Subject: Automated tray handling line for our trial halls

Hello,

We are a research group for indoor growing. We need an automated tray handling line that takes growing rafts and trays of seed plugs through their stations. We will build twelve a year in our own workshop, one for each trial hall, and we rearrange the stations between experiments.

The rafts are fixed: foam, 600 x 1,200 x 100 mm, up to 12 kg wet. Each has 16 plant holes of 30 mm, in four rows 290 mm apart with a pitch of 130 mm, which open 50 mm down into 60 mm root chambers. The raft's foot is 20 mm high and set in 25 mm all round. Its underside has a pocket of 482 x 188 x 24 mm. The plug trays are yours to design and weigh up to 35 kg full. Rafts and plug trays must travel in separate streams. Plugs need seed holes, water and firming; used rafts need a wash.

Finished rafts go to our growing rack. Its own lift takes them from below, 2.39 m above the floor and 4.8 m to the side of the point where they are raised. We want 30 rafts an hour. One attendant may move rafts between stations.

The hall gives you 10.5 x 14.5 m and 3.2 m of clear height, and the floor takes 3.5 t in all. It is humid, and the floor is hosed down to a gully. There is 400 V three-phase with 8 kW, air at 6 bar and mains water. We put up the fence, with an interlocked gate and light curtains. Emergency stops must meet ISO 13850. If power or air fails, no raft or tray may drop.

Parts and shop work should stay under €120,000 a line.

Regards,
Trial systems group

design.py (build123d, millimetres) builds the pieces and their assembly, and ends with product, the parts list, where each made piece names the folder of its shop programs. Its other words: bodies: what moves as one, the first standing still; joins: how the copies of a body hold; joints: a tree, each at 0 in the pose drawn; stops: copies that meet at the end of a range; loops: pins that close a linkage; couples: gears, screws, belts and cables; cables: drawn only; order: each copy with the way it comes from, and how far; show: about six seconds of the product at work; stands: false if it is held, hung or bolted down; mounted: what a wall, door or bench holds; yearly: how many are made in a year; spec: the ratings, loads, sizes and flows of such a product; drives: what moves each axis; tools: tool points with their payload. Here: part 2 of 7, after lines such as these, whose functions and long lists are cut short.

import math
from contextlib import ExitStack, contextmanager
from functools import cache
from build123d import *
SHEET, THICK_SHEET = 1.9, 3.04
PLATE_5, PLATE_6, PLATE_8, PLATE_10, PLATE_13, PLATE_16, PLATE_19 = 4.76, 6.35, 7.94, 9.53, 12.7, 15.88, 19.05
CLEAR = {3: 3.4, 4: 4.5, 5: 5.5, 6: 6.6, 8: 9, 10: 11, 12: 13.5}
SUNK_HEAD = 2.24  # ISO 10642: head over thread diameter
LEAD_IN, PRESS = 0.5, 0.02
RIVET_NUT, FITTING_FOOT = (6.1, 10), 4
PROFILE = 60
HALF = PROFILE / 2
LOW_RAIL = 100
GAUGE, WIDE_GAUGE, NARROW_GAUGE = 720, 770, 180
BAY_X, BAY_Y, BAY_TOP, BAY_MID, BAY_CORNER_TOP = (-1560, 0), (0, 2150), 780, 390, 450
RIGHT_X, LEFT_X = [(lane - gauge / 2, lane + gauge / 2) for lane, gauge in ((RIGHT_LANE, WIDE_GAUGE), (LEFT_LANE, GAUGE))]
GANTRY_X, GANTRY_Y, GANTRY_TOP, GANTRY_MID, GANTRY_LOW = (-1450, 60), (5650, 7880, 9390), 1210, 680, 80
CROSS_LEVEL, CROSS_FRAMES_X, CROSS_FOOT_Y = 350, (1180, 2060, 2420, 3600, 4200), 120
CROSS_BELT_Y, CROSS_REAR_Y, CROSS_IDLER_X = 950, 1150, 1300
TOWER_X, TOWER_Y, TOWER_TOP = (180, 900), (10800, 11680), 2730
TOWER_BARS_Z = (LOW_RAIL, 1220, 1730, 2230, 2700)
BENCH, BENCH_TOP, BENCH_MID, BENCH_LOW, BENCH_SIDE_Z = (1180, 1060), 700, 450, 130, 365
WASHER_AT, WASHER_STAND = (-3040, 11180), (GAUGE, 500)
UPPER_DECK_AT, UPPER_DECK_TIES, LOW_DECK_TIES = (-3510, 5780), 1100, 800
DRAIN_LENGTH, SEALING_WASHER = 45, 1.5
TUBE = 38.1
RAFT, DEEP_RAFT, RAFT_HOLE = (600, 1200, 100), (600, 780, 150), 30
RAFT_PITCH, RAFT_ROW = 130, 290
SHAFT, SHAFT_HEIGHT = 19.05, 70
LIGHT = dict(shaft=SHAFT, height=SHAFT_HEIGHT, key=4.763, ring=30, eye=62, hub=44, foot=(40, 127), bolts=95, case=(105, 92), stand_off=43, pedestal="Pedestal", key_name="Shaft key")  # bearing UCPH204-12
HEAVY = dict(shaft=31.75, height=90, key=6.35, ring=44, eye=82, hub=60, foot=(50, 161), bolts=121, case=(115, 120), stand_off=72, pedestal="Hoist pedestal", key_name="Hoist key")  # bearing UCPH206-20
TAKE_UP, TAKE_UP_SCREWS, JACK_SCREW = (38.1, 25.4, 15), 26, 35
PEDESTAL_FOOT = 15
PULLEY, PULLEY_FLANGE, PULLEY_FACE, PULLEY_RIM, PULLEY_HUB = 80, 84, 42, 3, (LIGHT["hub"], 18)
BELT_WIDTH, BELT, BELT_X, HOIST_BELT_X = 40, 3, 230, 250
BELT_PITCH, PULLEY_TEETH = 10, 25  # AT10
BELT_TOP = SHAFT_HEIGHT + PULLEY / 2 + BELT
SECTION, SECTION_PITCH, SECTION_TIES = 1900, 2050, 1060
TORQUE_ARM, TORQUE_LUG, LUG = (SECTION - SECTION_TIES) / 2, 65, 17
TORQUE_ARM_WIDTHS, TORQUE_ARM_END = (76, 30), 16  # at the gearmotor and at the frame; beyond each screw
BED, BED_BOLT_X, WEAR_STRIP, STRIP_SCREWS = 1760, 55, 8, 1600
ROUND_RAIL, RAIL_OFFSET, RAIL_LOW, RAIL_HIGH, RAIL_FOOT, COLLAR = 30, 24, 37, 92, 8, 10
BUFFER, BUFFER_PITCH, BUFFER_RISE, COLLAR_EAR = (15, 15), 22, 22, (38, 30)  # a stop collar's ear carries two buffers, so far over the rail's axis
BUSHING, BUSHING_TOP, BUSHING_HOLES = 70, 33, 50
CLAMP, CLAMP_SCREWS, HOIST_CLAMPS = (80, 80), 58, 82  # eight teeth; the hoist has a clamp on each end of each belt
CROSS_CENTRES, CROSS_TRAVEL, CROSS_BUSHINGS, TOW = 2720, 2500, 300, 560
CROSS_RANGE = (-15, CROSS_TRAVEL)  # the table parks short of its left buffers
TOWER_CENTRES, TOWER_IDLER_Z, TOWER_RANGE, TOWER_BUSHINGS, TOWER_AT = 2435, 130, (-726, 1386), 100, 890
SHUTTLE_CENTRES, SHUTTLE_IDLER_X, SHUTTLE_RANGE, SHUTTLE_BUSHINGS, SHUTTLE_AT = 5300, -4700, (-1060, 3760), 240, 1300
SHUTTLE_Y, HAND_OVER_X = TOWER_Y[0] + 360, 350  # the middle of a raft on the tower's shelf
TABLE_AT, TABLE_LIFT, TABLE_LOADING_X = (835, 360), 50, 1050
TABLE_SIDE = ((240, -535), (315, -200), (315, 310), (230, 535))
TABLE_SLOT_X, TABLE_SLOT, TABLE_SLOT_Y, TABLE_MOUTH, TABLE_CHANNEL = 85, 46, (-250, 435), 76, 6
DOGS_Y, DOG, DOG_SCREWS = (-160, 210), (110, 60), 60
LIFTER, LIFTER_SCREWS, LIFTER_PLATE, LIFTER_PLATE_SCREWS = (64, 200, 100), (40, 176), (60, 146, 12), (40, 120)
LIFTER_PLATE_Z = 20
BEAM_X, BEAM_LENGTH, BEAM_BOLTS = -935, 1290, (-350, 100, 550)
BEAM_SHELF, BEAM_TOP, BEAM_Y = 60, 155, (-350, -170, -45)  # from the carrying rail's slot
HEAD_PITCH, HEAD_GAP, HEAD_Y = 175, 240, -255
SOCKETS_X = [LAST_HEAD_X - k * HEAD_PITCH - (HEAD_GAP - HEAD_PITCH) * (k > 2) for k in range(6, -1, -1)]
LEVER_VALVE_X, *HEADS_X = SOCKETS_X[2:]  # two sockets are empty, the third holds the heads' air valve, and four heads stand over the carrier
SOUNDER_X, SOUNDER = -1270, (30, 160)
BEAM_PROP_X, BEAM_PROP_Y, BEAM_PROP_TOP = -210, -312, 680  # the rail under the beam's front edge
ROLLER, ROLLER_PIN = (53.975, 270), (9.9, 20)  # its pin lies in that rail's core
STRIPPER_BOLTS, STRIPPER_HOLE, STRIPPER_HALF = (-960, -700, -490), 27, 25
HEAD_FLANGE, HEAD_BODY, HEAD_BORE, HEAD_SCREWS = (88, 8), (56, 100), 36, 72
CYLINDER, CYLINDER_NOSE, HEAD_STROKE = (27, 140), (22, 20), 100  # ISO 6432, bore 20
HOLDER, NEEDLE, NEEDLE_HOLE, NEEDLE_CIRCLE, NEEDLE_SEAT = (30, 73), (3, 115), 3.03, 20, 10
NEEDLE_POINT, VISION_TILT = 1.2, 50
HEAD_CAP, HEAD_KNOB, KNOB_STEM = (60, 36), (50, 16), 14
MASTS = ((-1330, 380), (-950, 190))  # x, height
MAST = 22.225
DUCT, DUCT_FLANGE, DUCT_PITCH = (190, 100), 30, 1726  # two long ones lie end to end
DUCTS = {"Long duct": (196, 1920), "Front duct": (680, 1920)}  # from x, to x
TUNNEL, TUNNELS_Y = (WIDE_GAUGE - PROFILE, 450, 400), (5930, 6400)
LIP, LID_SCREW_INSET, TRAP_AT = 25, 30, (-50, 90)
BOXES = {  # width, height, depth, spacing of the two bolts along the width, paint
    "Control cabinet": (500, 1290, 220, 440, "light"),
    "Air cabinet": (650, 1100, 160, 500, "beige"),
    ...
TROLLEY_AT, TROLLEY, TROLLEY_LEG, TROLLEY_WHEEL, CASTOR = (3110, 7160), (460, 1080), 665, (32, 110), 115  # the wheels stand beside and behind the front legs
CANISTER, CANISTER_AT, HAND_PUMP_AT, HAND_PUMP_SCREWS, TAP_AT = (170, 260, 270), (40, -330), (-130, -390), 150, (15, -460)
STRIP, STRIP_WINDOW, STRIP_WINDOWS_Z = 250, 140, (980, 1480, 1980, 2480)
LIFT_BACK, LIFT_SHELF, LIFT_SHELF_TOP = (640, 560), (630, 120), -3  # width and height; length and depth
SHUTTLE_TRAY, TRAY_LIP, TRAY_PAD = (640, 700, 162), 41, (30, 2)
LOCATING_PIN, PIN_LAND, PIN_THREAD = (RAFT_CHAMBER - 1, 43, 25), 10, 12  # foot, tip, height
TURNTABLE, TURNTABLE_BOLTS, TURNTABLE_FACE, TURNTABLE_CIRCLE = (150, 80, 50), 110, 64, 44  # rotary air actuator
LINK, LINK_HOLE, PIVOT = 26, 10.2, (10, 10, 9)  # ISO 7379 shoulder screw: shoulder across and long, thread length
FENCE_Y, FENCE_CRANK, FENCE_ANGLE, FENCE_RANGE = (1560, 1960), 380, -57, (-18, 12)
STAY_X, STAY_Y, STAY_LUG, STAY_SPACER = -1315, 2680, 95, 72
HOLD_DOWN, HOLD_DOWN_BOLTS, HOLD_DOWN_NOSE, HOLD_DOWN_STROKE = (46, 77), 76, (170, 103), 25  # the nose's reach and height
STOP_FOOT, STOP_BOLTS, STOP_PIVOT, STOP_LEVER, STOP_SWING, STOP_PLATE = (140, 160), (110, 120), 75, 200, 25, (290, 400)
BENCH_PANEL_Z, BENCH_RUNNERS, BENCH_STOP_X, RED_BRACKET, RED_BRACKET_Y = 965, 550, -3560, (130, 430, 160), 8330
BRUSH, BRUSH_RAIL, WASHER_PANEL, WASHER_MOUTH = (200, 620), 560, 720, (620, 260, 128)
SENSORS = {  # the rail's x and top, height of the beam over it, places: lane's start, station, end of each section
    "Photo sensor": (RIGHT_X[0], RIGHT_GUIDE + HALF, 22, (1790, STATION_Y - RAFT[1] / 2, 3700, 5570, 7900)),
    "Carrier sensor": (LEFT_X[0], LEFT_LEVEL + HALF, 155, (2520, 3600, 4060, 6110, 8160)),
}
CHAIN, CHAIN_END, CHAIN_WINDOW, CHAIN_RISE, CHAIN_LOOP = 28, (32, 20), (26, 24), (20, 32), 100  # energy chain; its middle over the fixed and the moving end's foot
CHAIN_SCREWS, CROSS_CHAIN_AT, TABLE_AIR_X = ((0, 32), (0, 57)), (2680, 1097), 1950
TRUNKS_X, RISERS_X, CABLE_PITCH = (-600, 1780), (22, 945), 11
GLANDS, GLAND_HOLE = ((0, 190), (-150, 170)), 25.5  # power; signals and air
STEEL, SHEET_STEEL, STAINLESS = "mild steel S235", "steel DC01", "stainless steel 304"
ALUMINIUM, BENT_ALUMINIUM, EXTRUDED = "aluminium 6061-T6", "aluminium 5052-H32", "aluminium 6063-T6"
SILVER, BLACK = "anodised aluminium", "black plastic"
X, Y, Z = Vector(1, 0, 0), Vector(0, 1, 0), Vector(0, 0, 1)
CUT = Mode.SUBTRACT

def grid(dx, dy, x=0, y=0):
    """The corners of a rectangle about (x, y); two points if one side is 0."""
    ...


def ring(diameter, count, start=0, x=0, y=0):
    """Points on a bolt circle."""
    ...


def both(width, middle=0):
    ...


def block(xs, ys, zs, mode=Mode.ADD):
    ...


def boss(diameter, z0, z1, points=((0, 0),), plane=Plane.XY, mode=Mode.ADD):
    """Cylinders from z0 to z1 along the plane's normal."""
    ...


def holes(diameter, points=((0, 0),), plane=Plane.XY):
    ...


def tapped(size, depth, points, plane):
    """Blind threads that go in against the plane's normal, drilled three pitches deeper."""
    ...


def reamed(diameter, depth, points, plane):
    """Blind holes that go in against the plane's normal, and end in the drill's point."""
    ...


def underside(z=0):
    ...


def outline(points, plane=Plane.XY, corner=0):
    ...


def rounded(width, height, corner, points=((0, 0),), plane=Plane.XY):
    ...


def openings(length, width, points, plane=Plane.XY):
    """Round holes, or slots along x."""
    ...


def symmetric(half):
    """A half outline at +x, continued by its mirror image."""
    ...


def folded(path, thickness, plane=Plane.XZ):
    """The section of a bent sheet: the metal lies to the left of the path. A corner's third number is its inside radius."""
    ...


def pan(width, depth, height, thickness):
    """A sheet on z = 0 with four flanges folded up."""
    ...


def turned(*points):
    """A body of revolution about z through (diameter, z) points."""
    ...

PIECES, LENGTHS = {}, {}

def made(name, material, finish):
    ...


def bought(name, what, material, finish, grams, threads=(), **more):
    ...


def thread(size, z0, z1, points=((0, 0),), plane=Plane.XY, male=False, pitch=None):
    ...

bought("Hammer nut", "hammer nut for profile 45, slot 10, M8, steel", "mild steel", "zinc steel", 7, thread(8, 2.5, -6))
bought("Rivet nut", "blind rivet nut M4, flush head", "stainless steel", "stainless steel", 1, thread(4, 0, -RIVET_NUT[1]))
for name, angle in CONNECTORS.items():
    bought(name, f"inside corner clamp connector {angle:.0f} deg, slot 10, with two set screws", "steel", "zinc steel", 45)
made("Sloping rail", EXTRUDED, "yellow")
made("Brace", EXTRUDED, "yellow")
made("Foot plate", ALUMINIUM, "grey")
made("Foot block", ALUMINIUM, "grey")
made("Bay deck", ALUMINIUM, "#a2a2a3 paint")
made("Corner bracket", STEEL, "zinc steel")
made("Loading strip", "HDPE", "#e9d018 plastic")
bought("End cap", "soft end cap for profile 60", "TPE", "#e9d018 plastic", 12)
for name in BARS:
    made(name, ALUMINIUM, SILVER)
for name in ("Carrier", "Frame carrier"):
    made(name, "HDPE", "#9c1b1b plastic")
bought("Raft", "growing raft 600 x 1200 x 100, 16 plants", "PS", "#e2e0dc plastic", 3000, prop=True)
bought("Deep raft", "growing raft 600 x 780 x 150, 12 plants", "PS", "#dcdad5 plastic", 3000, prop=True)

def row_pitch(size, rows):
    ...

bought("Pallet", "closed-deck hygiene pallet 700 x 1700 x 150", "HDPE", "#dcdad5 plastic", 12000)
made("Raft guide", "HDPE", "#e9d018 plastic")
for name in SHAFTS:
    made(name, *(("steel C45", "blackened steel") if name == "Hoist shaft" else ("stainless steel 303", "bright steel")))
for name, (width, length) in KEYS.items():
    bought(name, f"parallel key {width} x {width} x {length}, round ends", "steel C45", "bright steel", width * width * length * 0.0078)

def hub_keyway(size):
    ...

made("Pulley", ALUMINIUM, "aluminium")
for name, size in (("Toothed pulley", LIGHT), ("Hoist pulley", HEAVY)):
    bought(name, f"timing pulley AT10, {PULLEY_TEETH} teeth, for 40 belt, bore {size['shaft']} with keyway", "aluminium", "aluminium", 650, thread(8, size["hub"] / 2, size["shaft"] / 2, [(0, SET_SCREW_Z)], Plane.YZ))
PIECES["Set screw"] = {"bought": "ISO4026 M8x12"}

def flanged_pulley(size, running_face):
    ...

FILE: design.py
def make_toothed_pulley(size):
    with BuildPart() as pulley:
        flanged_pulley(size, [(PULLEY, z) for z in both(PULLEY_FACE)])
        hub_keyway(size)
    return pulley.part


def make_set_screw():
    with BuildPart() as screw:
        boss(8, -12, 0)
        with BuildSketch():
            RegularPolygon(2, 6, major_radius=False)
        extrude(amount=-4, mode=CUT)
    return screw.part


INSERT_SCREW_Z, OUTPUT_SCREW_Z = 21, 43
for size, code, grams in ((LIGHT, "UCPH204-12", (800, 220)), (HEAVY, "UCPH206-20", (1300, 320))):
    bought(f"{size['pedestal']} housing", f"pedestal ball bearing {code}", "cast iron", "dark", grams[0])
    bought(f"{size['pedestal']} insert", f"pedestal ball bearing {code}", "bearing steel", "bright steel", grams[1], thread(8, size["ring"] / 2 + 3, size["shaft"] / 2, [(0, INSERT_SCREW_Z)], Plane.YZ))


def make_pedestal_housing(size):
    axis = [(0, size["height"])]
    with BuildPart() as housing:
        block(both(size["foot"][0]), both(size["foot"][1]), (0, PEDESTAL_FOOT))
        block(both(22), both(size["eye"] - 12), (0, size["height"]))
        boss(size["eye"], -13, 13, axis, Plane.YZ)
        holes(size["ring"] + 0.1, axis, Plane.YZ)
        boss(size["ring"] + 10.1, -7.05, 7.05, axis, Plane.YZ, CUT)  # ball track
        holes(CLEAR[8], grid(0, size["bolts"]))  # its wider slots with reducing bushes
    return housing.part


def make_pedestal_insert(size):
    with BuildPart() as insert:
        boss(size["ring"], -17, 17)
        boss(size["ring"] + 10, -7, 7)
        boss(size["ring"] + 6, *both(14, INSERT_SCREW_Z))  # locking collar
        holes(size["shaft"])
        boss(8, 0, size["ring"], [(0, INSERT_SCREW_Z)], Plane.YZ, CUT)
    return insert.part


GEARMOTORS = {  # name as sold, size, motor across, motor length, whether the motor hangs down, grams
    "Lane gearmotor": ("worm gear motor 400 V 180 W, 30 to 1, hollow shaft", LIGHT, 110, 180, True, 5400),
    "Tower gearmotor": ("servo gear motor 230 V 750 W with brake and absolute encoder, 30 to 1, keyed hollow shaft", HEAVY, 86, 170, True, 8500),
    "Travel gearmotor": ("servo gear motor 230 V 400 W with absolute encoder, 10 to 1, keyed hollow shaft", LIGHT, 62, 110, False, 3400),
}
for name, (what, size, *_, grams) in GEARMOTORS.items():
    bought(name, what, "aluminium", "dark", grams - 800)
    bought(f"{name} output", what, "steel", "bright steel", 800, thread(8, size["hub"] / 2, size["shaft"] / 2, grid(0, 2 * OUTPUT_SCREW_Z), Plane.YZ))


def make_gearmotor(name):
    _, size, motor, length, hangs, _ = GEARMOTORS[name]
    axis, middle = [(0, size["height"])], 16 + size["case"][1] / 2
    with BuildPart() as case:
        extrude(rounded(*size["case"], 12, [(10, middle)], Plane.YZ), amount=33, both=True)
        block(both(30), (-TORQUE_LUG - 14, -30), (PLATE_8, PLATE_8 + LUG))  # lug for the torque arm
        holes(CLEAR[8], [(0, -TORQUE_LUG)])
        if hangs:
            boss(60, 0, 20, [(0, 30)])
            boss(motor, -length, 0, [(0, 30)])
            block(both(50), (30 - motor / 2 - 25, 30), (-90, -30))  # terminal box
        else:
            boss(motor, -60 - length, -60, [(0, middle)], Plane.XZ)
        holes(size["ring"] + 4.1, axis, Plane.YZ)
        boss(size["ring"] + 30.1, -12.05, 12.05, axis, Plane.YZ, CUT)
    return case.part


def make_gearmotor_output(name):
    what, size, *_ = GEARMOTORS[name]
    with BuildPart() as output:
        boss(size["ring"] + 4, -36, 36)
        boss(size["ring"] + 30, -12, 12)  # wheel
        for z in both(2 * OUTPUT_SCREW_Z):  # locking collars
            boss(size["hub"], *both(16, z))
            boss(8, 0, size["hub"], [(0, z)], Plane.YZ, CUT)
        holes(size["shaft"])
        if "keyed" in what:
            hub_keyway(size)
    return output.part


made("Take-up block", ALUMINIUM, "aluminium")


def make_take_up_block():
    """Its two jack screws push an idler's pedestal along the slot."""
    width, length, height = TAKE_UP
    with BuildPart() as bar:
        block(both(width), both(length), (0, height))
        with Locations((0, 0, height)):
            CounterSinkHole(CLEAR[8] / 2, SUNK_HEAD * 4, counter_sink_angle=90)
        holes(6, grid(TAKE_UP_SCREWS, 0, y=height / 2), Plane.XZ)
    return bar.part


made("Torque arm", STEEL, "zinc steel")


def make_torque_arm():
    """It is widest at the gearmotor's lug, where the torque bends it most."""
    root, tip = TORQUE_ARM_WIDTHS
    with BuildPart() as arm:
        extrude(outline(symmetric([(tip / 2, -TORQUE_ARM - TORQUE_ARM_END), (root / 2, TORQUE_ARM_END - TORQUE_LUG)]), corner=6), amount=PLATE_8)
        holes(8, [(0, -TORQUE_LUG)])
        holes(CLEAR[8], [(0, -TORQUE_ARM)])
    return arm.part


BELT_COLOURS = {"Loading belt": "#d9c21a", "Lane belt": "#33331f", "Cross belt": "#26262a"}
BELTS = {"Loading belt": SECTION, "Lane belt": SECTION, "Cross belt": CROSS_CENTRES, "Tower belt": TOWER_CENTRES, "Shuttle belt": SHUTTLE_CENTRES}
for name, centres in BELTS.items():
    around = 2 * centres + (math.pi * PULLEY if centres == SECTION else PULLEY_TEETH * BELT_PITCH)
    kind = "flat conveyor belt" if centres == SECTION else "steel-cord timing belt AT10"
    bought(name, f"{kind}, polyurethane, 40 wide, {around:.0f} long", "TPU", BELT_COLOURS.get(name, "#c9c9c6") + " plastic", around * 0.16)


def make_belt(name):
    centres = BELTS[name]
    with BuildPart() as belt:
        with BuildSketch(Plane.YZ):
            with Locations((centres / 2, HEAVY["height"] if name == "Tower belt" else SHAFT_HEIGHT)):
                SlotCenterToCenter(centres, PULLEY + 2 * BELT)
                SlotCenterToCenter(centres, PULLEY, mode=CUT)
        extrude(amount=BELT_WIDTH / 2, both=True)
    return belt.part


BED_TOP = BELT_TOP - BELT - WEAR_STRIP
made("Belt bed", BENT_ALUMINIUM, "yellow")
made("Wear strip", "HDPE", "white plastic")


def make_belt_bed():
    web = BELT_WIDTH / 2 + 12
    with BuildPart() as bed:
        extrude(folded([(-BELT_WIDTH / 2, BED_TOP - THICK_SHEET), (web, BED_TOP - THICK_SHEET), (web, 0), (BED_BOLT_X + 16, 0)], THICK_SHEET), amount=BED / 2, both=True)
        holes(CLEAR[8], grid(0, SECTION_TIES, BED_BOLT_X))
        holes(RIVET_NUT[0], grid(0, STRIP_SCREWS))
    return bed.part


def make_wear_strip():
    with BuildPart() as strip:
        block(both(BELT_WIDTH), both(BED), (0, WEAR_STRIP))
        with Locations(*[(x, y, WEAR_STRIP) for x, y in grid(0, STRIP_SCREWS)]):
            CounterSinkHole(CLEAR[4] / 2, SUNK_HEAD * 2 + 0.5, counter_sink_angle=90)  # the heads lie 0.5 under the belt
    return strip.part


def travel_stops(at, reach, spacing):
    """Where the collars stand whose buffers end a carriage's travel."""
    beyond = (spacing + BUSHING + COLLAR) / 2 + BUFFER[1]
    return at + reach[0] - beyond, at + reach[1] + beyond


ROUND_RAILS = {  # ends along y, height of the shaft, side of the slot, feet (place, rise of their seat), stop collars
    "Front cross rail": ((130, 3660), RAIL_LOW, 1, [(y, 0) for y in range(200, 3660, 680)], travel_stops(TABLE_AT[0], CROSS_RANGE, CROSS_BUSHINGS)),
    "Rear cross rail": ((-25, 3660), RAIL_HIGH, -1, [(0, BAY_MID - CROSS_LEVEL), *[(y, 0) for y in (1320, 1900, 2700, 3480)]], ()),
    "Tower rail": ((50, TOWER_CENTRES - 45), RAIL_LOW, 1, [(y, 0) for y in range(190, TOWER_CENTRES, 515)], travel_stops(TOWER_AT, TOWER_RANGE, TOWER_BUSHINGS)),
    "Shuttle rail": ((55, SHUTTLE_CENTRES - 55), RAIL_LOW, -1, [(y, 0) for y in range(190, SHUTTLE_CENTRES, 820)], travel_stops(SHUTTLE_AT, SHUTTLE_RANGE, SHUTTLE_BUSHINGS)),
}
BUFFER_POINTS = grid(BUFFER_PITCH, 0, y=BUFFER_RISE)


def buffer_seats(name):
    """The collars' inner faces, about the rail's axis."""
    _, height, side, _, collars = ROUND_RAILS[name]
    return [Plane((side * RAIL_OFFSET, y + inward * COLLAR / 2, height), x_dir=X * -inward, z_dir=Y * inward) for y, inward in zip(collars, (1, -1))]


ROUND_GUIDE = "supported round rail 30 with feet, stop collars and open self-aligning ball bushings with steel load plates, 8.3 kN, cut to length"
for name, (ends, *_) in ROUND_RAILS.items():
    bought(name, ROUND_GUIDE, "steel", "bright steel", 5.8 * (ends[1] - ends[0]), [hole for seat in buffer_seats(name) for hole in thread(4, 0, -COLLAR, BUFFER_POINTS, seat)])
bought("Ball bushing", ROUND_GUIDE, "aluminium", "aluminium", 600, thread(8, BUSHING_TOP, BUSHING_TOP - 16, grid(BUSHING_HOLES, 0)))


def make_round_rail(name):
    ends, height, side, feet, collars = ROUND_RAILS[name]
    x = side * RAIL_OFFSET
    with BuildPart() as rail:
        boss(ROUND_RAIL, -ends[1], -ends[0], [(x, height)], Plane.XZ)
        for y, seat in feet:
            block((-side * 14, side * HALF), both(44, y), (seat, seat + RAIL_FOOT))
            block(both(12, x), both(44, y), (seat, height))
        for y in collars:
            boss(ROUND_RAIL + 12, *both(COLLAR, -y), [(x, height)], Plane.XZ)
            block(both(COLLAR_EAR[0], x), both(COLLAR, y), (height, height + COLLAR_EAR[1]))
        for face in buffer_seats(name):
            boss(4, -COLLAR, 0, BUFFER_POINTS, face, CUT)
        for y, seat in feet:
            boss(CLEAR[8], seat, seat + RAIL_FOOT, [(0, y)], mode=CUT)
    return rail.part


def make_ball_bushing():
    with BuildPart() as bushing:
        block(both(BUSHING), both(BUSHING), (-17, BUSHING_TOP))
        holes(ROUND_RAIL + 0.06, plane=Plane.XZ)
        block(both(16), both(BUSHING), (-17, 0), CUT)
        boss(8, BUSHING_TOP - 16, BUSHING_TOP, grid(BUSHING_HOLES, 0), mode=CUT)
    return bushing.part


INNER_PAD = RAIL_LOW + BUSHING_TOP + PULLEY / 2 - PLATE_6  # less the shaft's height
CLAMP_PADS = {"Low clamp pad": RAIL_HIGH + BUSHING_TOP - BELT_TOP, "High clamp pad": INNER_PAD - LIGHT["height"], "Hoist clamp pad": INNER_PAD - HEAVY["height"]}
PAD_BAR = (76.2, 50.8)
for name in (*CLAMP_PADS, "Riser"):
    made(name, ALUMINIUM, "aluminium")
bought("Clamp jaw", "toothed clamp plate for belt AT10, 40 wide, eight teeth", "steel", "zinc steel", 300)  # teeth of plates, belts and pulleys left out
made("Clamp back", STEEL, "zinc steel")


def make_clamp_pad(name):
    with BuildPart() as pad:
        block(both(PAD_BAR[0]), both(PAD_BAR[1]), (0, CLAMP_PADS[name]))
        holes(CLEAR[6], grid(CLAMP_SCREWS, 0))
    return pad.part


def make_riser():
    with BuildPart() as pad:
        block(both(PAD_BAR[0]), both(PAD_BAR[1]), (0, RAIL_HIGH - RAIL_LOW))
        holes(CLEAR[8], grid(BUSHING_HOLES, 0))
    return pad.part


def clamp_plate(hole):
    with BuildPart() as plate:
        extrude(rounded(*CLAMP, 5), amount=PLATE_6)
        holes(hole, grid(CLAMP_SCREWS, 0))
    return plate.part


def make_clamp_jaw():
    return clamp_plate(CLEAR[6])


def make_clamp_back():
    return clamp_plate(6)


bought("Chain fixed end", "end bracket with cable tie comb, for energy chain 25 wide, radius 38", "PA6", BLACK, 30)
bought("Chain moving end", "raised end bracket with cable tie comb and M5 inserts, for energy chain 25 wide, radius 38", "PA6", BLACK, 50, thread(5, 0, 10, CHAIN_SCREWS))


def chain_end(rise, tab, hole):
    (width, length), (inner_width, inner_height) = CHAIN_END, CHAIN_WINDOW
    with BuildPart() as bracket:
        block(both(width), (0, length), (0, rise + CHAIN / 2))
        block(both(width), (0, CHAIN_SCREWS[1][1] + 12), (0, tab))
        block(both(inner_width), (0, length), both(inner_height, rise), CUT)
        holes(hole, CHAIN_SCREWS)
    return bracket.part


def make_chain_fixed_end():
    return chain_end(CHAIN_RISE[0], FITTING_FOOT, CLEAR[8])


def make_chain_moving_end():
    return chain_end(CHAIN_RISE[1], 10, 5)


# ================================================================ transfer table, drawn about its middle
CROSS_FRONT = [(x, -RAIL_OFFSET - TABLE_AT[1]) for x in both(CROSS_BUSHINGS)]
CROSS_REAR = (0, CROSS_REAR_Y + RAIL_OFFSET - TABLE_AT[1])
TOW_POINT = (TOW, CROSS_BELT_Y - TABLE_AT[1])
CROSS_CHAIN_END = (CROSS_CHAIN_AT[0] - CROSS_TRAVEL / 2 - TABLE_AT[0], CROSS_CHAIN_AT[1] - TABLE_AT[1])
DOG_POINTS = [(x, y) for x in both(2 * TABLE_SLOT_X) for y in DOGS_Y]
made("Cross carriage", ALUMINIUM, "grey")
made("Transfer table", ALUMINIUM, "red")
made("Locating dog", STEEL, "blackened steel")


def make_cross_carriage():
    left, right, front, back = -360, 220, CROSS_FRONT[0][1] - 40, TOW_POINT[1] + 45
    with BuildPart() as plate:
        extrude(outline([(left, front), (right, front), (right, back - 90), (TOW + 35, back - 90), (TOW + 35, CROSS_CHAIN_END[1] + 18), (TOW - 40, CROSS_CHAIN_END[1] + 18), (TOW - 40, back), (40, back), (40, CROSS_REAR[1] + 40), (-40, CROSS_REAR[1] + 40), (-40, back), (left, back)], corner=15), amount=PLATE_13)
        extrude(rounded(LIFTER_PLATE[0] + 8, LIFTER_PLATE[1] + 8, 5), amount=PLATE_13, mode=CUT)
        holes(CLEAR[8], [*grid(*LIFTER_SCREWS), *[p for x, y in (*CROSS_FRONT, CROSS_REAR) for p in grid(0, BUSHING_HOLES, x, y)]])
        holes(CLEAR[6], [*grid(0, CLAMP_SCREWS, *TOW_POINT), *[p for x, y in DOG_POINTS for p in grid(0, DOG_SCREWS, x, y)]])
        holes(CLEAR[5], [(CROSS_CHAIN_END[0] - y, CROSS_CHAIN_END[1]) for _, y in CHAIN_SCREWS])
    return plate.part


def table_channel(x):
    """The flared lead-in in front of a slot; it begins outside the edge."""
    return [(x + dx, y) for dx, y in symmetric([(TABLE_MOUTH / 2, TABLE_SIDE[0][1] - 15), (TABLE_SLOT / 2, TABLE_SLOT_Y[0]), (TABLE_SLOT / 2, TABLE_SLOT_Y[0] + TABLE_SLOT / 2)])]


def table_outline():
    return outline(symmetric(TABLE_SIDE), corner=70)


def table_slots():
    return rounded(TABLE_SLOT, TABLE_SLOT_Y[1] - TABLE_SLOT_Y[0], 12, grid(2 * TABLE_SLOT_X, 0, y=sum(TABLE_SLOT_Y) / 2))


def make_transfer_table():
    with BuildPart() as plate:
        extrude(table_outline(), amount=PLATE_19)
        extrude(table_slots(), amount=PLATE_19, mode=CUT)
        for x in both(2 * TABLE_SLOT_X):
            extrude(outline(table_channel(x), Plane.XY.offset(PLATE_19)), amount=-TABLE_CHANNEL, mode=CUT)
        tapped(6, 12, grid(*LIFTER_PLATE_SCREWS), underside())
    return plate.part


def make_locating_dog():
    length, height = DOG
    with BuildPart() as dog:
        extrude(outline([(-length / 2, 0), (length / 2, 0), (length / 2, height), (length / 6, height), (-length / 2, height / 2)], Plane.YZ, 3), amount=PLATE_16 / 2, both=True)
        tapped(6, 12, grid(0, DOG_SCREWS), underside())
    return dog.part


LIFT_CYLINDER = "guided compact air cylinder, bore 50, stroke 50, 6 bar"
bought("Table cylinder", LIFT_CYLINDER, "aluminium", "aluminium", 2900, thread(8, 0, -16, grid(*LIFTER_SCREWS)))
bought("Table ram", LIFT_CYLINDER, "steel", "bright steel", 1500)
LIFTER_RODS = [(0, -45), (0, 0), (0, 45)]


def make_table_cylinder():
    with BuildPart() as body:
        block(both(LIFTER[0]), both(LIFTER[1]), (-LIFTER[2], 0))
        boss(20.06, 10 - LIFTER[2], 0, LIFTER_RODS, mode=CUT)
        boss(50.06, 10 - LIFTER[2], 22 + TABLE_LIFT - LIFTER[2], mode=CUT)
        boss(8, -16, 0, grid(*LIFTER_SCREWS), mode=CUT)
        holes(12, grid(*LIFTER_PLATE_SCREWS))  # ways for the key to the ram's screws
    return body.part


def make_table_ram():
    with BuildPart() as ram:
        block(both(LIFTER_PLATE[0]), both(LIFTER_PLATE[1]), (LIFTER_PLATE_Z, LIFTER_PLATE_Z + LIFTER_PLATE[2]))
        holes(CLEAR[6], grid(*LIFTER_PLATE_SCREWS))
        boss(20, 10 - LIFTER[2], LIFTER_PLATE_Z, LIFTER_RODS)
        boss(50, 10 - LIFTER[2], 22 - LIFTER[2])
    return ram.part


# ================================================================ tower and shuttle
TOWER_BUSHING_POINTS = grid(GAUGE - 2 * RAIL_OFFSET, TOWER_BUSHINGS)
SHUTTLE_BUSHING_POINTS = grid(NARROW_GAUGE + 2 * RAIL_OFFSET, SHUTTLE_BUSHINGS)
SHELF_SCREWS, TRAY_SCREWS = grid(590, 86, y=-63), grid(530, 260)  # next to the shelf's flanges and the tray's walls
made("Tower strip", BENT_ALUMINIUM, "black")
made("Lift back", ALUMINIUM, "grey")
made("Lift shelf", BENT_ALUMINIUM, "grey")
made("Shuttle tray", BENT_ALUMINIUM, "aluminium")
made("Lift plate", STEEL, "yellow")
made("Shuttle plate", ALUMINIUM, "aluminium")


def make_tower_strip():
    with BuildPart() as strip:
        block(both(STRIP), (LOW_RAIL - 50, TOWER_TOP), (0, THICK_SHEET))
        extrude(rounded(STRIP_WINDOW, STRIP_WINDOW, 4, [(0, z) for z in STRIP_WINDOWS_Z]), amount=THICK_SHEET, mode=CUT)
        holes(CLEAR[8], [(0, z) for z in TOWER_BARS_Z])
    return strip.part


def carriage_plate(width, ends, bushings, clamps, size, screws):
    with BuildPart() as plate:
        extrude(rounded(width, ends[1] - ends[0], 8, [(0, sum(ends) / 2)]), amount=PLATE_10)
        holes(CLEAR[8], [p for x, y in bushings for p in grid(BUSHING_HOLES, 0, x, y)])
        holes(CLEAR[6], [p for x, y in clamps for p in grid(CLAMP_SCREWS, 0, x, y)])
        holes(size, screws)
    return plate.part


def make_lift_plate():
    return carriage_plate(GAUGE + 36, (SHELF_SCREWS[0][1] - 14, TOWER_BUSHINGS / 2 + 30), TOWER_BUSHING_POINTS, grid(2 * HOIST_BELT_X, HOIST_CLAMPS), 8, SHELF_SCREWS)


def make_shuttle_plate():
    return carriage_plate(SHUTTLE_TRAY[0] - 40, both(SHUTTLE_BUSHINGS + 60), SHUTTLE_BUSHING_POINTS, [(0, 0)], 8, TRAY_SCREWS)


LIFT_BACK_Y = TOWER_Y[1] - HALF - RAIL_LOW - BUSHING_TOP - HEAVY["stand_off"] - 2 * PLATE_10
RAFT_PINS = grid(0, 3 * RAFT_PITCH, HAND_OVER_X + row_pitch(RAFT, 4) / 2 - sum(TOWER_X) / 2, SHUTTLE_Y - LIFT_BACK_Y)  # in two root chambers; the raft then clears the cage by 60
made("Locating pin", ALUMINIUM, "aluminium")
made("Tray pad", "rubber EPDM", "black rubber")


def make_locating_pin():
    foot, tip, height = LOCATING_PIN
    with BuildPart() as pin:
        turned((0, 0), (foot, 0), (foot, PIN_LAND), (tip, height), (0, height))
        tapped(6, PIN_THREAD, [(0, 0)], underside())
    return pin.part


def make_tray_pad():
    with BuildPart() as pad:
        block(both(TRAY_PAD[0]), both(SHUTTLE_TRAY[1]), (0, TRAY_PAD[1]))
    return pad.part


def make_lift_back():
    width, height = LIFT_BACK
    middle = LIFT_SHELF_TOP - LIFT_SHELF[1] - 10 + height / 2
    with BuildPart() as back:
        extrude(rounded(width, height, 8, [(0, middle)]), amount=PLATE_10)
        extrude(rounded(width - 110, height - 300, 15, [(0, middle + 50)]), amount=PLATE_10, mode=CUT)
        holes(CLEAR[8], SHELF_SCREWS)
    return back.part


def make_lift_shelf():
    (length, depth), half = LIFT_SHELF, LIFT_BACK[0] / 2 - 5
    with BuildPart() as shelf:
        extrude(folded(symmetric([(half, LIFT_SHELF_TOP - depth), (half, LIFT_SHELF_TOP)]), THICK_SHEET, Plane.XY.offset(PLATE_10)), amount=length, dir=Z)
        holes(CLEAR[6], RAFT_PINS, Plane((0, 0, PLATE_10), x_dir=X, z_dir=Y))
    return shelf.part


def make_shuttle_tray():
    """It drives over the raft on the raised shelf, its lips beside the raft's foot; the shelf sinks and leaves the raft on them.
    At the bridge's far end the lift of the farm's growing rack takes the raft off in the same way"""
    width, length, depth = SHUTTLE_TRAY
    with BuildPart() as tray:
        extrude(folded(symmetric([(TRAY_LIP - width / 2, depth), (-width / 2, depth), (-width / 2, 0)]), THICK_SHEET), amount=length / 2, both=True)
        extrude(rounded(length / 2 - 45, depth - 55, 12, grid(length / 2 - 15, 0, y=depth / 2 + 10), Plane.YZ), amount=width, both=True, mode=CUT)
        holes(CLEAR[8], TRAY_SCREWS)
    return tray.part

# ================================================================ planting beam
MAST_Y = (BEAM_Y[1] + BEAM_Y[2]) / 2
ROD_END = -45  # below the cylinder's shoulder, drawn in
made("Planting beam", SHEET_STEEL, "white")
made("Beam end", SHEET_STEEL, "white")
made("Stripper", STAINLESS, "stainless steel")
BEAM_BOLT_POINTS, HEAD_SCREW_TURN = [(x, y) for x in BEAM_BOLTS for y in (0, BEAM_PROP_Y)], 90
made("Head body", "stainless steel 303", "stainless steel")
made("Needle holder", ALUMINIUM, "aluminium")
made("Needle", STAINLESS, "stainless steel")
made("Head cap", "acetal (POM)", BLACK)
made("Head knob", "acetal (POM)", "#ecd22a plastic")
PIECES["Head cap"]["threads"] = thread(CYLINDER_NOSE[0], 0, HEAD_CAP[1], pitch=1.5)
PIECES["Head knob"]["threads"] = thread(CYLINDER_NOSE[0], -3, -KNOB_STEM, male=True, pitch=1.5)
HEAD_CYLINDER = "round air cylinder ISO 6432, bore 20, stroke 100, 6 bar, rod secured against turning"
bought("Head cylinder", HEAD_CYLINDER, "stainless steel", "dark steel", 220, [*thread(22, 0, -CYLINDER_NOSE[1], male=True, pitch=1.5), *thread(22, CYLINDER[1], CYLINDER[1] + 16, male=True, pitch=1.5)])
bought("Head rod", HEAD_CYLINDER, "stainless steel", "bright steel", 80, thread(8, ROD_END + 16, ROD_END, male=True))


def make_planting_beam():
    front, step, back = BEAM_Y
    t = THICK_SHEET
    with BuildPart() as beam:
        extrude(folded([(25, t), (back, t), (back, BEAM_TOP), (step, BEAM_TOP), (step, BEAM_SHELF), (front, BEAM_SHELF), (front, BEAM_SHELF - 45)], t, Plane.YZ), amount=BEAM_LENGTH / 2, both=True)
        holes(CLEAR[8], [*BEAM_BOLT_POINTS, *[(x - BEAM_X, MAST_Y) for x in (SOUNDER_X, *dict(MASTS))]])
        for x in SOCKETS_X:
            holes(HEAD_BORE + 2, [(x - BEAM_X, HEAD_Y)])
            holes(RIVET_NUT[0], ring(HEAD_SCREWS, 3, HEAD_SCREW_TURN, x - BEAM_X, HEAD_Y))
        holes(28, [((HEADS_X[2] + HEADS_X[3]) / 2 - BEAM_X, (BEAM_SHELF + BEAM_TOP) / 2)], Plane.XZ)  # hand hole
        boss(11, -step - t, -step, grid(0, 36, 50 - BEAM_LENGTH / 2, BEAM_TOP - 42), Plane.XZ, CUT)  # for a further head's air lines
        boss(11, -front - t, -front, [(40 - BEAM_LENGTH / 2, BEAM_SHELF - 26)], Plane.XZ, CUT)
    return beam.part


def make_beam_end():
    _, step, back = BEAM_Y
    with BuildPart() as plate:
        extrude(rounded(back - step, BEAM_TOP - 15, 7, [(MAST_Y, (BEAM_TOP + 15) / 2)], Plane.YZ), amount=THICK_SHEET / 2, both=True)
    return plate.part


def make_stripper():
    """The needles draw back through it, so that no plug stays on them"""
    left, right, front, back = HEADS_X[0] - STRIPPER_HALF, HEADS_X[-1] + STRIPPER_HALF, -15, HEAD_Y - BEAM_PROP_Y + STRIPPER_HALF
    with BuildPart() as plate:
        extrude(outline([(left, front), (right, front), (right, back), (left, back)], corner=5), amount=THICK_SHEET)
        holes(STRIPPER_HOLE, [(x, HEAD_Y - BEAM_PROP_Y) for x in HEADS_X])
        holes(CLEAR[8], [(x, 0) for x in STRIPPER_BOLTS])
    return plate.part


def make_head_body():
    (flange, foot), (barrel, height), (nose, nose_length) = HEAD_FLANGE, HEAD_BODY, CYLINDER_NOSE
    with BuildPart() as body:
        turned((HEAD_BORE, 0), (flange, 0), (flange, foot), (barrel, foot), (barrel, height - 4), (barrel - 8, height), (nose, height), (nose, height - nose_length), (HEAD_BORE, height - nose_length))
        holes(CLEAR[4], ring(HEAD_SCREWS, 3, HEAD_SCREW_TURN))
    return body.part


def make_head_cylinder():
    with BuildPart() as barrel:
        boss(CYLINDER[0], 0, CYLINDER[1])
        boss(CYLINDER_NOSE[0], -CYLINDER_NOSE[1], CYLINDER[1] + 16)
        boss(20.06, 15, 25 + HEAD_STROKE, mode=CUT)
        boss(8.06, -CYLINDER_NOSE[1], 15, mode=CUT)
        block((3.03, 5), both(8), (-CYLINDER_NOSE[1], 15))  # flat in the rod's guide
    return barrel.part


def make_head_rod():
    with BuildPart() as rod:
        boss(8, ROD_END, 15 + HEAD_STROKE)
        block((3, 5), both(8), (ROD_END + 20, 15 + HEAD_STROKE), CUT)
        boss(20, 15 + HEAD_STROKE, 25 + HEAD_STROKE)
    return rod.part


def make_needle_holder():
    diameter, length = HOLDER
    with BuildPart() as holder:
        turned((0, 0), (diameter, 0), (diameter, length - 1), (diameter - 2, length), (0, length))
        tapped(8, 18, [(0, 0)], Plane.XY.offset(length))
        reamed(NEEDLE_HOLE, NEEDLE_SEAT + 1, ring(NEEDLE_CIRCLE, 4), underside())  # the needles are set in retaining compound
    return holder.part


def make_needle():
    with BuildPart() as needle:
        boss(NEEDLE[0], 0, NEEDLE[1])
        chamfer(needle.edges().filter_by(GeomType.CIRCLE), NEEDLE_POINT)
    return needle.part


def make_head_cap():
    diameter, height = HEAD_CAP
    with BuildPart() as cap:
        turned((CYLINDER_NOSE[0], 0), (diameter - 16, 0), (diameter, 8), (diameter, height), (CYLINDER_NOSE[0], height))
    return cap.part


def make_head_knob():
    """Closes the cap over the cylinder's cushion screw."""
    diameter, height = HEAD_KNOB
    with BuildPart() as knob:
        turned((0, -KNOB_STEM), (CYLINDER_NOSE[0] - 2, -KNOB_STEM), (CYLINDER_NOSE[0], 1 - KNOB_STEM), (CYLINDER_NOSE[0], -3), (CYLINDER_NOSE[0] - 2.4, -3), (CYLINDER_NOSE[0] - 2.4, 0), (diameter, 0), (diameter, height - 7), (diameter - 14, height), (0, height))
    return knob.part


made("Roller", ALUMINIUM, SILVER)
bought("Lever valve", "3/2 hand lever air valve, 6 bar, with M22 neck", "brass", "dark", 260, thread(CYLINDER_NOSE[0], 0, -CYLINDER_NOSE[1], male=True, pitch=1.5))
bought("Sounder", "warning sounder 24 V 2 W on a stem, with M22 neck", "aluminium", "dark steel", 180, [*thread(8, 0, 18), *thread(CYLINDER_NOSE[0], SOUNDER[1], SOUNDER[1] + 16, male=True, pitch=1.5)])
ROLLER_BOLT = BAY_X[1] - BEAM_PROP_X + HALF


def make_roller():
    """It carries the right end of the beam's front rail, and doesn't turn."""
    (diameter, length), (pin, depth) = ROLLER, ROLLER_PIN
    with BuildPart() as roller:
        turned((0, -depth), (pin - 2, -depth), (pin, 1 - depth), (pin, 0), (diameter, 0), (diameter, length), (0, length))
        holes(CLEAR[8], [(0, ROLLER_BOLT)], Plane.YZ)
    return roller.part


def make_lever_valve():
    """Body and lever are one solid"""
    nose, depth = CYLINDER_NOSE
    with BuildPart() as valve:
        turned((0, -depth), (nose, -depth), (nose, 0), (34, 0), (34, 60), (46, 66), (46, 110), (14, 116), (14, 135), (0, 135))
        extrude(outline([(-32, 118), (0, 126), (34, 148), (28, 160), (-4, 140), (-34, 132)], Plane.XZ, 4), amount=9, both=True)
    return valve.part


def make_sounder():
    (stem, height), nose = SOUNDER, CYLINDER_NOSE[0]
    with BuildPart() as sounder:
        turned((0, 0), (60, 0), (60, 6), (stem, 10), (stem, height - 50), (44, height - 30), (44, height), (nose, height), (nose, height + 16), (0, height + 16))
        boss(8, 0, 18, mode=CUT)
    return sounder.part


def make_mast(length):
    with BuildPart() as mast:
        boss(MAST, 0, length)
        tapped(8, 18, [(0, 0)], underside())
        tapped(8, 18, [(0, 0)], Plane.XY.offset(length))
    return mast.part


bought("Vision sensor", "vision sensor 24 V 6 W with M8 stud", "PC", BLACK, 450, thread(8, 0, -14, male=True))


def make_vision_sensor():
    with BuildPart() as sensor:
        extrude(rounded(76, 110, 18, [(0, 85)], Plane.XZ), amount=35, both=True)
        boss(30, 0, 32)
        boss(44, 0, 85, plane=Plane(Pos(Z=110) * Rot(X=90 + VISION_TILT)))  # the lens looks down on the lane
        boss(8, -14, 0)
    return sensor.part


for name, (_, _, beam, _) in SENSORS.items():
    bought(name, f"photoelectric sensor 24 V 1 W, diffuse with background suppression, range 150, on bracket {beam} high", "PC", "dark", 80 + beam)
bought("Stop button", "emergency stop station, two channels, 24 V", "PC", "red plastic", 220)


def make_photo_sensor(name):
    """It looks along +x at the flank of what passes."""
    beam = SENSORS[name][2]
    with BuildPart() as sensor:
        block((-45, 15), both(30), (0, FITTING_FOOT))
        block((-45, -23), both(22), (0, beam + 14))
        boss(14, -23, -19, [(0, beam)], Plane.YZ)
        holes(CLEAR[8])
    return sensor.part


def make_stop_button():
    with BuildPart() as station:
        block((-14, 30), both(40), (0, 4))
        extrude(rounded(68, 60, 8, [(52, 0)]), amount=50)
        boss(22, 50, 66, [(52, 0)])
        boss(40, 66, 80, [(52, 0)])
        holes(CLEAR[8])
    return station.part


# ================================================================ covers, decks and cabinets
for name in DUCTS:
    made(name, BENT_ALUMINIUM, "#73777c paint")


def duct_bolts(rails, shift=0):
    return [(x + shift, y) for x in rails for y in both(DUCT[0] + DUCT_FLANGE)]


def make_duct(name):
    (width, height), (start, end), shoulder = DUCT, DUCTS[name], 35
    half = [(width / 2 + DUCT_FLANGE, SHEET), (width / 2, SHEET), (width / 2, height - shoulder), (width / 2 - shoulder, height)]
    with BuildPart() as duct:
        extrude(folded(symmetric(half), SHEET, Plane.YZ.offset(start)), amount=end - start, dir=X)
        holes(CLEAR[8], duct_bolts(RIGHT_X))
        if name == "Long duct":
            holes(CLEAR[8], duct_bolts(GANTRY_X, DUCT_PITCH))
    return duct.part


TUNNEL_BOLTS = grid(WIDE_GAUGE, TUNNEL[1] - 120)
made("Tunnel hood", BENT_ALUMINIUM, "white")
made("Tunnel front", BENT_ALUMINIUM, "light")


def make_tunnel_hood():
    width, length, height = TUNNEL
    with BuildPart() as hood:
        extrude(folded(symmetric([(WIDE_GAUGE / 2 + 20, SHEET), (width / 2, SHEET), (width / 2, height)]), SHEET), amount=length / 2, both=True)
        holes(CLEAR[8], TUNNEL_BOLTS)
    return hood.part


def make_tunnel_front():
    width, _, height = TUNNEL
    opening = 110  # the deep rafts pass under it too
    with BuildPart() as plate:
        extrude(rounded(width, height - opening, 4, [(0, (height + opening) / 2)], Plane.XZ), amount=SHEET)
    return plate.part


def washer_bolts(rail):
    return [(0, z - BAY_TOP + WASHER_PANEL / 2) for z in (rail, BAY_TOP - HALF)]


TROLLEY_GEAR = {"Canister": grid(0, CANISTER[1] + 30, *CANISTER_AT), "Hand pump": grid(0, HAND_PUMP_SCREWS, *HAND_PUMP_AT)}
PANS = {  # width, length, height, bolt holes, paint
    "Upper deck": (760, 1640, 110, grid(400, UPPER_DECK_TIES, 60), "light"),
    "Bench top": (BENCH[0] + 70, BENCH[1] + 70, 35, grid(0, BENCH[1]), "white"),
    "Trolley top": (TROLLEY[0] + TUBE + 12, TROLLEY[1] + TUBE + 12, 110, grid(0, TROLLEY[1]), "white"),
}
PANELS = {  # width, height, bolt holes, paint
    "Low deck": (810, 1190, grid(600, LOW_DECK_TIES), "grey"),
    "Bench side": (BENCH[1] + PROFILE, BENCH_TOP - 80, [(0, z - BENCH_SIDE_Z) for z in (BENCH_LOW, BENCH_RUNNERS)], "light"),
    "Bench front": (BENCH[0] - 70, BENCH_MID - BENCH_LOW + 50, grid(0, BENCH_MID - BENCH_LOW), "dark"),
    "Post plate": (110, 380, grid(0, 300, -25), "dark"),
    "Washer front": (WASHER_STAND[0] - 70, WASHER_PANEL, washer_bolts(BAY_MID), "grey"),
    "Washer side": (WASHER_STAND[1] + PROFILE, WASHER_PANEL, washer_bolts(BRUSH_RAIL), "light"),
    "Trolley shelf": (TROLLEY[0] - TUBE - 10, TROLLEY[1] + TUBE, [*grid(0, TROLLEY[1]), *sum(TROLLEY_GEAR.values(), [])], "dark"),
}
for name, entry in (*PANS.items(), *PANELS.items()):
    made(name, BENT_ALUMINIUM, entry[-1])


def make_pan(name):
    width, length, height, bolts, _ = PANS[name]
    with BuildPart() as tray:
        pan(width, length, height, SHEET)
        holes(CLEAR[8], bolts)
        if name == "Trolley top":
            holes(GLAND_HOLE, [(TAP_AT[0], -TAP_AT[1])])
    return tray.part


bought("Sealing washer", "bonded sealing washer for M8, 22 across", "stainless steel", "stainless steel", 4)
bought("Drain", "tank outlet M25 x 1.5 with sealed flange and hose tail", "stainless steel", "stainless steel", 60, thread(25, 0, -12, male=True, pitch=1.5))


def make_sealing_washer():
    with BuildPart() as washer:
        boss(22, 0, SEALING_WASHER)
        holes(8.4)
    return washer.part


def make_drain():
    with BuildPart() as outlet:
        turned((15, 1), (40, 1), (40, 0), (25, 0), (25, -12), (19, -12), (19, -DRAIN_LENGTH), (15, -DRAIN_LENGTH))
    return outlet.part


def make_panel(name):
    width, height, bolts, _ = PANELS[name]
    with BuildPart() as panel:
        extrude(rounded(width, height, 6), amount=SHEET)
        holes(CLEAR[8], bolts)
        if name == "Washer front":
            extrude(rounded(*WASHER_MOUTH[:2], 12, [(0, WASHER_MOUTH[2])]), amount=SHEET, mode=CUT)
    return panel.part


GEAR = {  # switchgear: its box, name as sold, size, place on the box's back, grams
    "Isolator": ("Control cabinet", "main switch 400 V 32 A on a raised foot, with shrouded terminals and door shaft", (50, 90, 160), (-128, -105), 600),
    "Mains unit": ("Control cabinet", "breakers, contactors and mains filter 400 V 25 A", (420, 130, 110), (0, -490), 3800),
    "Servo rack": ("Control cabinet", "servo drive rack, 11 axes, 400 V 7 kW, safe torque off, safe brake control, braking resistor", (420, 300, 200), (0, 300), 14000),
    "Filter fan": ("Control cabinet", "filter fan 24 V 6 W, 120 m3/h", (120, 120, 40), (0, -112), 400),
    "Inverter rack": ("Control cabinet", "inverter rack, 6 x 400 V 250 W, safe torque off", (340, 170, 170), (0, 40), 5400),
    "Power supply": ("Control cabinet", "power supply 24 V 20 A 480 W", (110, 130, 125), (-155, -240), 1300),
    "Controller": ("Control cabinet", "programmable safety and motion controller 24 V 20 W", (220, 120, 160), (100, -240), 1100),
    "Air unit": ("Air cabinet", "air filter, regulator and dump valve 24 V 4 W, 6 bar", (260, 240, 90), (0, 250), 1900),
    "Table valve": ("Air cabinet", "5/3 solenoid valve 24 V 4 W, closed centre, with exhaust throttles", (130, 60, 120), (130, -100), 700),
    "Valve terminal": ("Valve box", "valve terminal, six 5/2 solenoid valves 24 V 8 W, with exhaust throttles", (180, 90, 50), (0, -100), 900),
    "Bay valves": ("Junction box", "valve terminal, four 5/2 solenoid valves 24 V 6 W, with exhaust throttles", (160, 80, 140), (0, 70), 900),
    "Water pump": ("Lane box", "diaphragm water pump 24 V 60 W, 4 bar, with strainer and pressure switch", (260, 120, 180), (0, 90), 2600),
}
GEAR_EAR, TERMINAL_TIERS = 4, {"Controller": 3}
VENT, VENTS_Y, EARTH_STUD = (100, 9), (GEAR["Filter fan"][3][1], 505), (120, -572)  # length and number of slots; inlet and outlet
HOOD_SCREWS = grid(VENT[0] + 44, 0, y=6 * VENT[1] - 4)
HANDLE_SCREWS, PANEL_SCREWS = grid(50, 0, *GEAR["Isolator"][3]), grid(150, 0)
bought("Vent hood", "splash hood with filter mat and gasket, IP54, 170 wide", "ABS", "grey plastic", 100)
bought("Isolator handle", "door-coupling rotary handle, padlockable, IP65; frees the cover only when off", "PA6", "red plastic", 90)
bought("Cabinet seal", "self-adhesive edge seal, cut to length", "rubber EPDM", "black rubber", 12)
bought("Operator panel", "touch panel 24 V 5 W with start and reset keys, IP65", "PC", "dark", 400)
for name, (_, what, _, _, grams) in GEAR.items():
    bought(name, what, "steel", "dark", grams)
for name, entry in BOXES.items():
    made(f"{name} back", SHEET_STEEL, entry[-1])
    made(f"{name} cover", BENT_ALUMINIUM, entry[-1])


def gear_screws(name):
    _, _, size, place, _ = GEAR[name]
    return grid(size[0] + 20, 0, *place)


def terminal_floor(name):
    return GEAR[name][2][2] - 30 - CABLE_PITCH * (TERMINAL_TIERS.get(name, 1) - 1)


def make_gear(name):
    _, _, (width, height, depth), (x, y), _ = GEAR[name]
    with BuildPart() as case:
        block(both(width, x), both(height, y), (0, depth))
        block(both(width + 36, x), both(40, y), (0, GEAR_EAR))
        block(both(width - 20, x), (y - height / 2, y - height / 2 + 20), (terminal_floor(name), depth), CUT)  # terminal row
        holes(CLEAR[4], gear_screws(name))
        if name == "Isolator":
            block(both(6, x), both(6, y), (depth, BOXES["Control cabinet"][2] + 12))
    return case.part


def make_isolator_handle():
    """Plate and grip are one solid"""
    x, y = GEAR["Isolator"][3]
    with BuildPart() as handle:
        extrude(rounded(66, 66, 6, [(x, y)]), amount=FITTING_FOOT)
        boss(36, 0, 18, [(x, y)])
        extrude(rounded(14, 56, 5, [(x, y)]), amount=34)
        block(both(6.2, x), both(6.2, y), (0, 16), CUT)
        holes(CLEAR[4], HANDLE_SCREWS)
        holes(7, [(y + 18, 26)], Plane.YZ)  # for a padlock
    return handle.part


def make_operator_panel():
    with BuildPart() as case:
        extrude(rounded(130, 90, 6), amount=25)
        block(both(166), both(30), (0, FITTING_FOOT))
        block((-56, 30), both(66), (24, 25), CUT)  # screen
        boss(16, 25, 28, grid(0, 36, 48))
        holes(CLEAR[4], PANEL_SCREWS)
    return case.part


def make_vent_hood():
    length, count = VENT
    low, high = both(12 * count + 20)
    with BuildPart() as hood:
        block(both(length + 70), (low, high), (-FITTING_FOOT, 0))
        block(both(length + 16), (low, high), (-35, 0))
        block(both(length + 10), (low, high - 3), (-32, 0), CUT)  # open downward
        holes(CLEAR[4], HOOD_SCREWS)
        holes(RIVET_NUT[0] + 1, [(x, 0) for x, _ in gear_screws("Filter fan")])
    return hood.part


def make_cabinet_seal():
    """On the edge of the cabinet's roof, back and floor; the cover squeezes it by a fifth"""
    _, height, depth, *_ = BOXES["Control cabinet"]
    with BuildPart() as seal:
        extrude(folded(symmetric([(-height / 2, depth - 4), (-height / 2, 0)]), SHEET, Plane.YZ), amount=2.6, dir=X)
    return seal.part


def lid_screws(name):
    width, height, *_ = BOXES[name]
    return grid(width - 2 * LID_SCREW_INSET, height - LIP - 5)


def cable_entry(name, more=0):
    width, height, depth, *_ = BOXES[name]
    return rounded(0.75 * width + more, 2 * depth / 3 - 20 + more, 8 + more / 2, [(0, 2 * depth / 3 - 10)], Plane.XZ.offset(height / 2))


bought("Earth terminal", "earth terminal M8 with teeth that cut through paint", "brass", "brass", 20)
ENTRIES = {entry[0]: [] for entry in GEAR.values()}  # where the cables pierce each box's plate
for name in ENTRIES:
    bought(f"{name} entry", "cable entry plate with membrane grommets and strain relief", "TPE", "grey plastic", BOXES[name][0] * BOXES[name][2] / 250)


def make_box_entry(name):
    with BuildPart() as plate:
        extrude(cable_entry(name, 2 * PRESS), amount=-6)
        extrude(cable_entry(name, 12), amount=2)
        for diameter, place in ENTRIES[name]:
            holes(diameter, [place], Plane.XZ.offset(BOXES[name][1] / 2))
    return plate.part


def make_earth_terminal():
    with BuildPart() as lug:
        extrude(rounded(20, 32, 4, [(0, 6)]), amount=FITTING_FOOT)
        holes(CLEAR[8])
    return lug.part


def make_box_back(name):
    """Back, top and bottom of a cabinet, with two lips for the cover's screws."""
    width, height, depth, bolts, _ = BOXES[name]
    with BuildPart() as back:
        extrude(folded(symmetric([(LIP - height / 2, depth - SHEET), (-height / 2, depth - SHEET), (-height / 2, 0)]), SHEET, Plane.YZ), amount=width / 2 - 4, both=True)
        holes(CLEAR[8], grid(bolts, 0))
        boss(RIVET_NUT[0], depth / 2, depth, lid_screws(name), mode=CUT)
        for item in (item for item in GEAR if GEAR[item][0] == name):
            holes(RIVET_NUT[0], gear_screws(item))
        if name in ENTRIES:
            extrude(cable_entry(name), amount=-SHEET, mode=CUT)
        if name == "Control cabinet":
            holes(CLEAR[8], [EARTH_STUD])
            length, count = VENT
            for y in VENTS_Y:
                holes(RIVET_NUT[0], [(x, y + rise) for x, rise in HOOD_SCREWS])
                extrude(rounded(length, 6, 2.5, [(0, y + 12 * (k - count // 2)) for k in range(count)]), amount=SHEET, mode=CUT)
    return back.part


def make_box_cover(name):
    width, height, depth, *_ = BOXES[name]
    with BuildPart() as cover:
        extrude(folded(symmetric([(width / 2, 1), (width / 2, depth)]), SHEET), amount=height / 2, both=True)
        holes(CLEAR[4], lid_screws(name))
        if name == "Control cabinet":
            boss(CLEAR[8], -width, 0, [(EARTH_STUD[1], depth / 2)], Plane.YZ, CUT)
            holes(14, [GEAR["Isolator"][3]])
            holes(RIVET_NUT[0], HANDLE_SCREWS)
        if name == "Panel box":
            holes(RIVET_NUT[0], PANEL_SCREWS)
        if name == "Junction box":
            holes(RIVET_NUT[0], TRAP_SCREWS)
    return cover.part


TRAP_SCREWS = grid(84, 0, *TRAP_AT)
bought("Water trap", "air line water trap with flange, 6 bar", "PC", "black", 240)
COVER_UNITS = {"Control cabinet": ("Isolator handle", HANDLE_SCREWS), "Panel box": ("Operator panel", PANEL_SCREWS), "Junction box": ("Water trap", TRAP_SCREWS)}


def make_water_trap():
    with BuildPart() as trap:
        extrude(rounded(100, 66, 8, [TRAP_AT]), amount=FITTING_FOOT)
        for diameter, height in ((62, 35), (48, 80), (12, 92)):
            boss(diameter, 0, height, [TRAP_AT])
        holes(CLEAR[4], TRAP_SCREWS)
    return trap.part


# ================================================================ the stations' mechanisms
LINKS = {  # between its eyes, thickness, first eye's hole, second eye's hole
    "Drive crank": (FENCE_CRANK, PLATE_10, None, 8),
    "Fence crank": (FENCE_CRANK, PLATE_10, LINK_HOLE, 8),
    "Fence bar": (FENCE_Y[1] - FENCE_Y[0], PLATE_10, LINK_HOLE, LINK_HOLE),
    "Stay link": (STAY_Y - BAY_Y[1], PLATE_8, CLEAR[8], CLEAR[8]),
    "Stay lug": (STAY_LUG, PLATE_8, 8, CLEAR[8]),
}
for name in LINKS:
    made(name, STEEL, "white")
made("Pivot plate", STEEL, "zinc steel")
bought("Pivot screw", "shoulder screw ISO 7379, 10 x 10, M8", "steel", "bright steel", 20, thread(8, 0, -PIVOT[2], male=True))
TURNTABLE_TOP, TURNTABLE_SCREWS = HALF + PLATE_6, ring(TURNTABLE_CIRCLE, 4, 45)
PIVOT_PLATE_BOLTS = grid(0, 50, -HALF - TURNTABLE[1] / 2, 30)
ROTARY_ACTUATOR = "rotary air actuator with ball bearing table and adjustable end stops, 5.5 N m at 6 bar"
bought("Rotary actuator", ROTARY_ACTUATOR, "aluminium", "grey", 1300)
bought("Rotary table", ROTARY_ACTUATOR, "steel", "bright steel", 400, thread(6, TURNTABLE_TOP, TURNTABLE_TOP - 11, TURNTABLE_SCREWS))


def make_link(name):
    length, thickness, first, second = LINKS[name]
    with BuildPart() as link:
        extrude(openings(length + LINK, LINK, [(length / 2, 0)]), amount=thickness)
        holes(second, [(length, 0)])
        if first:
            holes(first)
        else:
            boss(TURNTABLE_FACE, 0, thickness)
            holes(CLEAR[6], TURNTABLE_SCREWS)
    return link.part


def make_pivot_plate():
    x = PIVOT_PLATE_BOLTS[0][0]
    with BuildPart() as plate:
        extrude(outline([(x - 18, -18), (18, -18), (18, 18), (x + 18, 72), (x - 18, 72)], corner=6), amount=PLATE_6)
        holes(8)
        holes(CLEAR[8], PIVOT_PLATE_BOLTS)
    return plate.part


def make_pivot_screw():
    shoulder, length, end = PIVOT
    with BuildPart() as screw:
        turned((0, -end), (8, -end), (8, 0), (shoulder, 0), (shoulder, length), (16, length), (16, length + 7), (0, length + 7))
        with BuildSketch(Plane.XY.offset(length + 7)):
            RegularPolygon(2.5, 6, major_radius=False)
        extrude(amount=-4, mode=CUT)
    return screw.part


def make_rotary_actuator():
    length, width, height = TURNTABLE
    with BuildPart() as case:
        extrude(rounded(length, width, 6), amount=height / 2, both=True)
        boss(22, *both(length + 24), grid(40, 0), Plane.YZ)  # end stops
        holes(CLEAR[8], grid(TURNTABLE_BOLTS, 0), Plane.XZ)
        boss(30.1, -15.05, height, mode=CUT)
        boss(50.1, -15.05, 15.05, mode=CUT)
    return case.part


def make_rotary_table():
    under = TURNTABLE[2] / 2 + 0.1
    with BuildPart() as table:
        turned((0, -15), (50, -15), (50, 15), (30, 15), (30, under), (TURNTABLE_FACE, under), (TURNTABLE_FACE, TURNTABLE_TOP), (0, TURNTABLE_TOP))
        boss(6, under, TURNTABLE_TOP, TURNTABLE_SCREWS, mode=CUT)
    return table.part


CLAMP_CYLINDER = "air clamp cylinder with foot flange and nose, bore 32, stroke 25, 6 bar, rod secured against turning"
bought("Clamp cylinder", CLAMP_CYLINDER, "aluminium", "dark", 450)
bought("Clamp ram", CLAMP_CYLINDER, "steel", "bright steel", 650)


def make_clamp_cylinder():
    barrel, height = HOLD_DOWN
    with BuildPart() as body:
        extrude(rounded(HOLD_DOWN_BOLTS + 24, 52, 8), amount=8)
        boss(barrel, 0, height)
        for z in (24, 48, 72):  # end caps and switch band
            boss(barrel + 4, *both(10, z))
        holes(CLEAR[8], grid(HOLD_DOWN_BOLTS, 0))
        boss(32.06, 20, 30 + HOLD_DOWN_STROKE, mode=CUT)
        boss(16.06, 20, height, mode=CUT)
    return body.part


def make_clamp_ram():
    reach, height = HOLD_DOWN_NOSE
    with BuildPart() as ram:
        boss(32, 20 + HOLD_DOWN_STROKE, 30 + HOLD_DOWN_STROKE)
        boss(16, 20 + HOLD_DOWN_STROKE, height)
        turned((0, height), (44, height), (44, height + 18), (30, height + 26), (0, height + 26))
        extrude(rounded(reach, 20, 6, [(reach / 2, 0)], Plane.XY.offset(height)), amount=14)
    return ram.part


PALLET_STOP = "stopper air cylinder with rocker lever, bore 32, 12 N m at 6 bar"
bought("Pallet stop", PALLET_STOP, "aluminium", "dark", 1700)
bought("Stop lever", PALLET_STOP, "steel", "grey steel", 1100)
made("Stop plate", BENT_ALUMINIUM, "grey")
STOP_AXIS = [(0, STOP_PIVOT)]


def make_pallet_stop():
    with BuildPart() as body:
        extrude(rounded(*STOP_FOOT, 14), amount=8)
        extrude(outline([(-45, 0), (60, 0), (60, 70), (20, STOP_PIVOT + 22), (-22, STOP_PIVOT + 22)], Plane.YZ, 8), amount=32, both=True)
        boss(54, -170, -50, [(0, 40)], Plane.XZ)  # cylinder
        boss(34, *both(84), STOP_AXIS, Plane.YZ)
        block(both(24.2), (-50, 30), (20, STOP_PIVOT + 22), CUT)
        holes(16.06, STOP_AXIS, Plane.YZ)
        holes(CLEAR[8], grid(*STOP_BOLTS))
    return body.part


def make_stop_lever():
    with BuildPart() as lever:
        extrude(outline([(18, -18), (18, 18), (-50, 18), (-110, 2), (-STOP_LEVER, 2), (-STOP_LEVER, -28), (-100, -28), (-40, -18)], Plane.YZ, 8), amount=12, both=True)
        boss(16, *both(92), plane=Plane.YZ)
    return lever.part
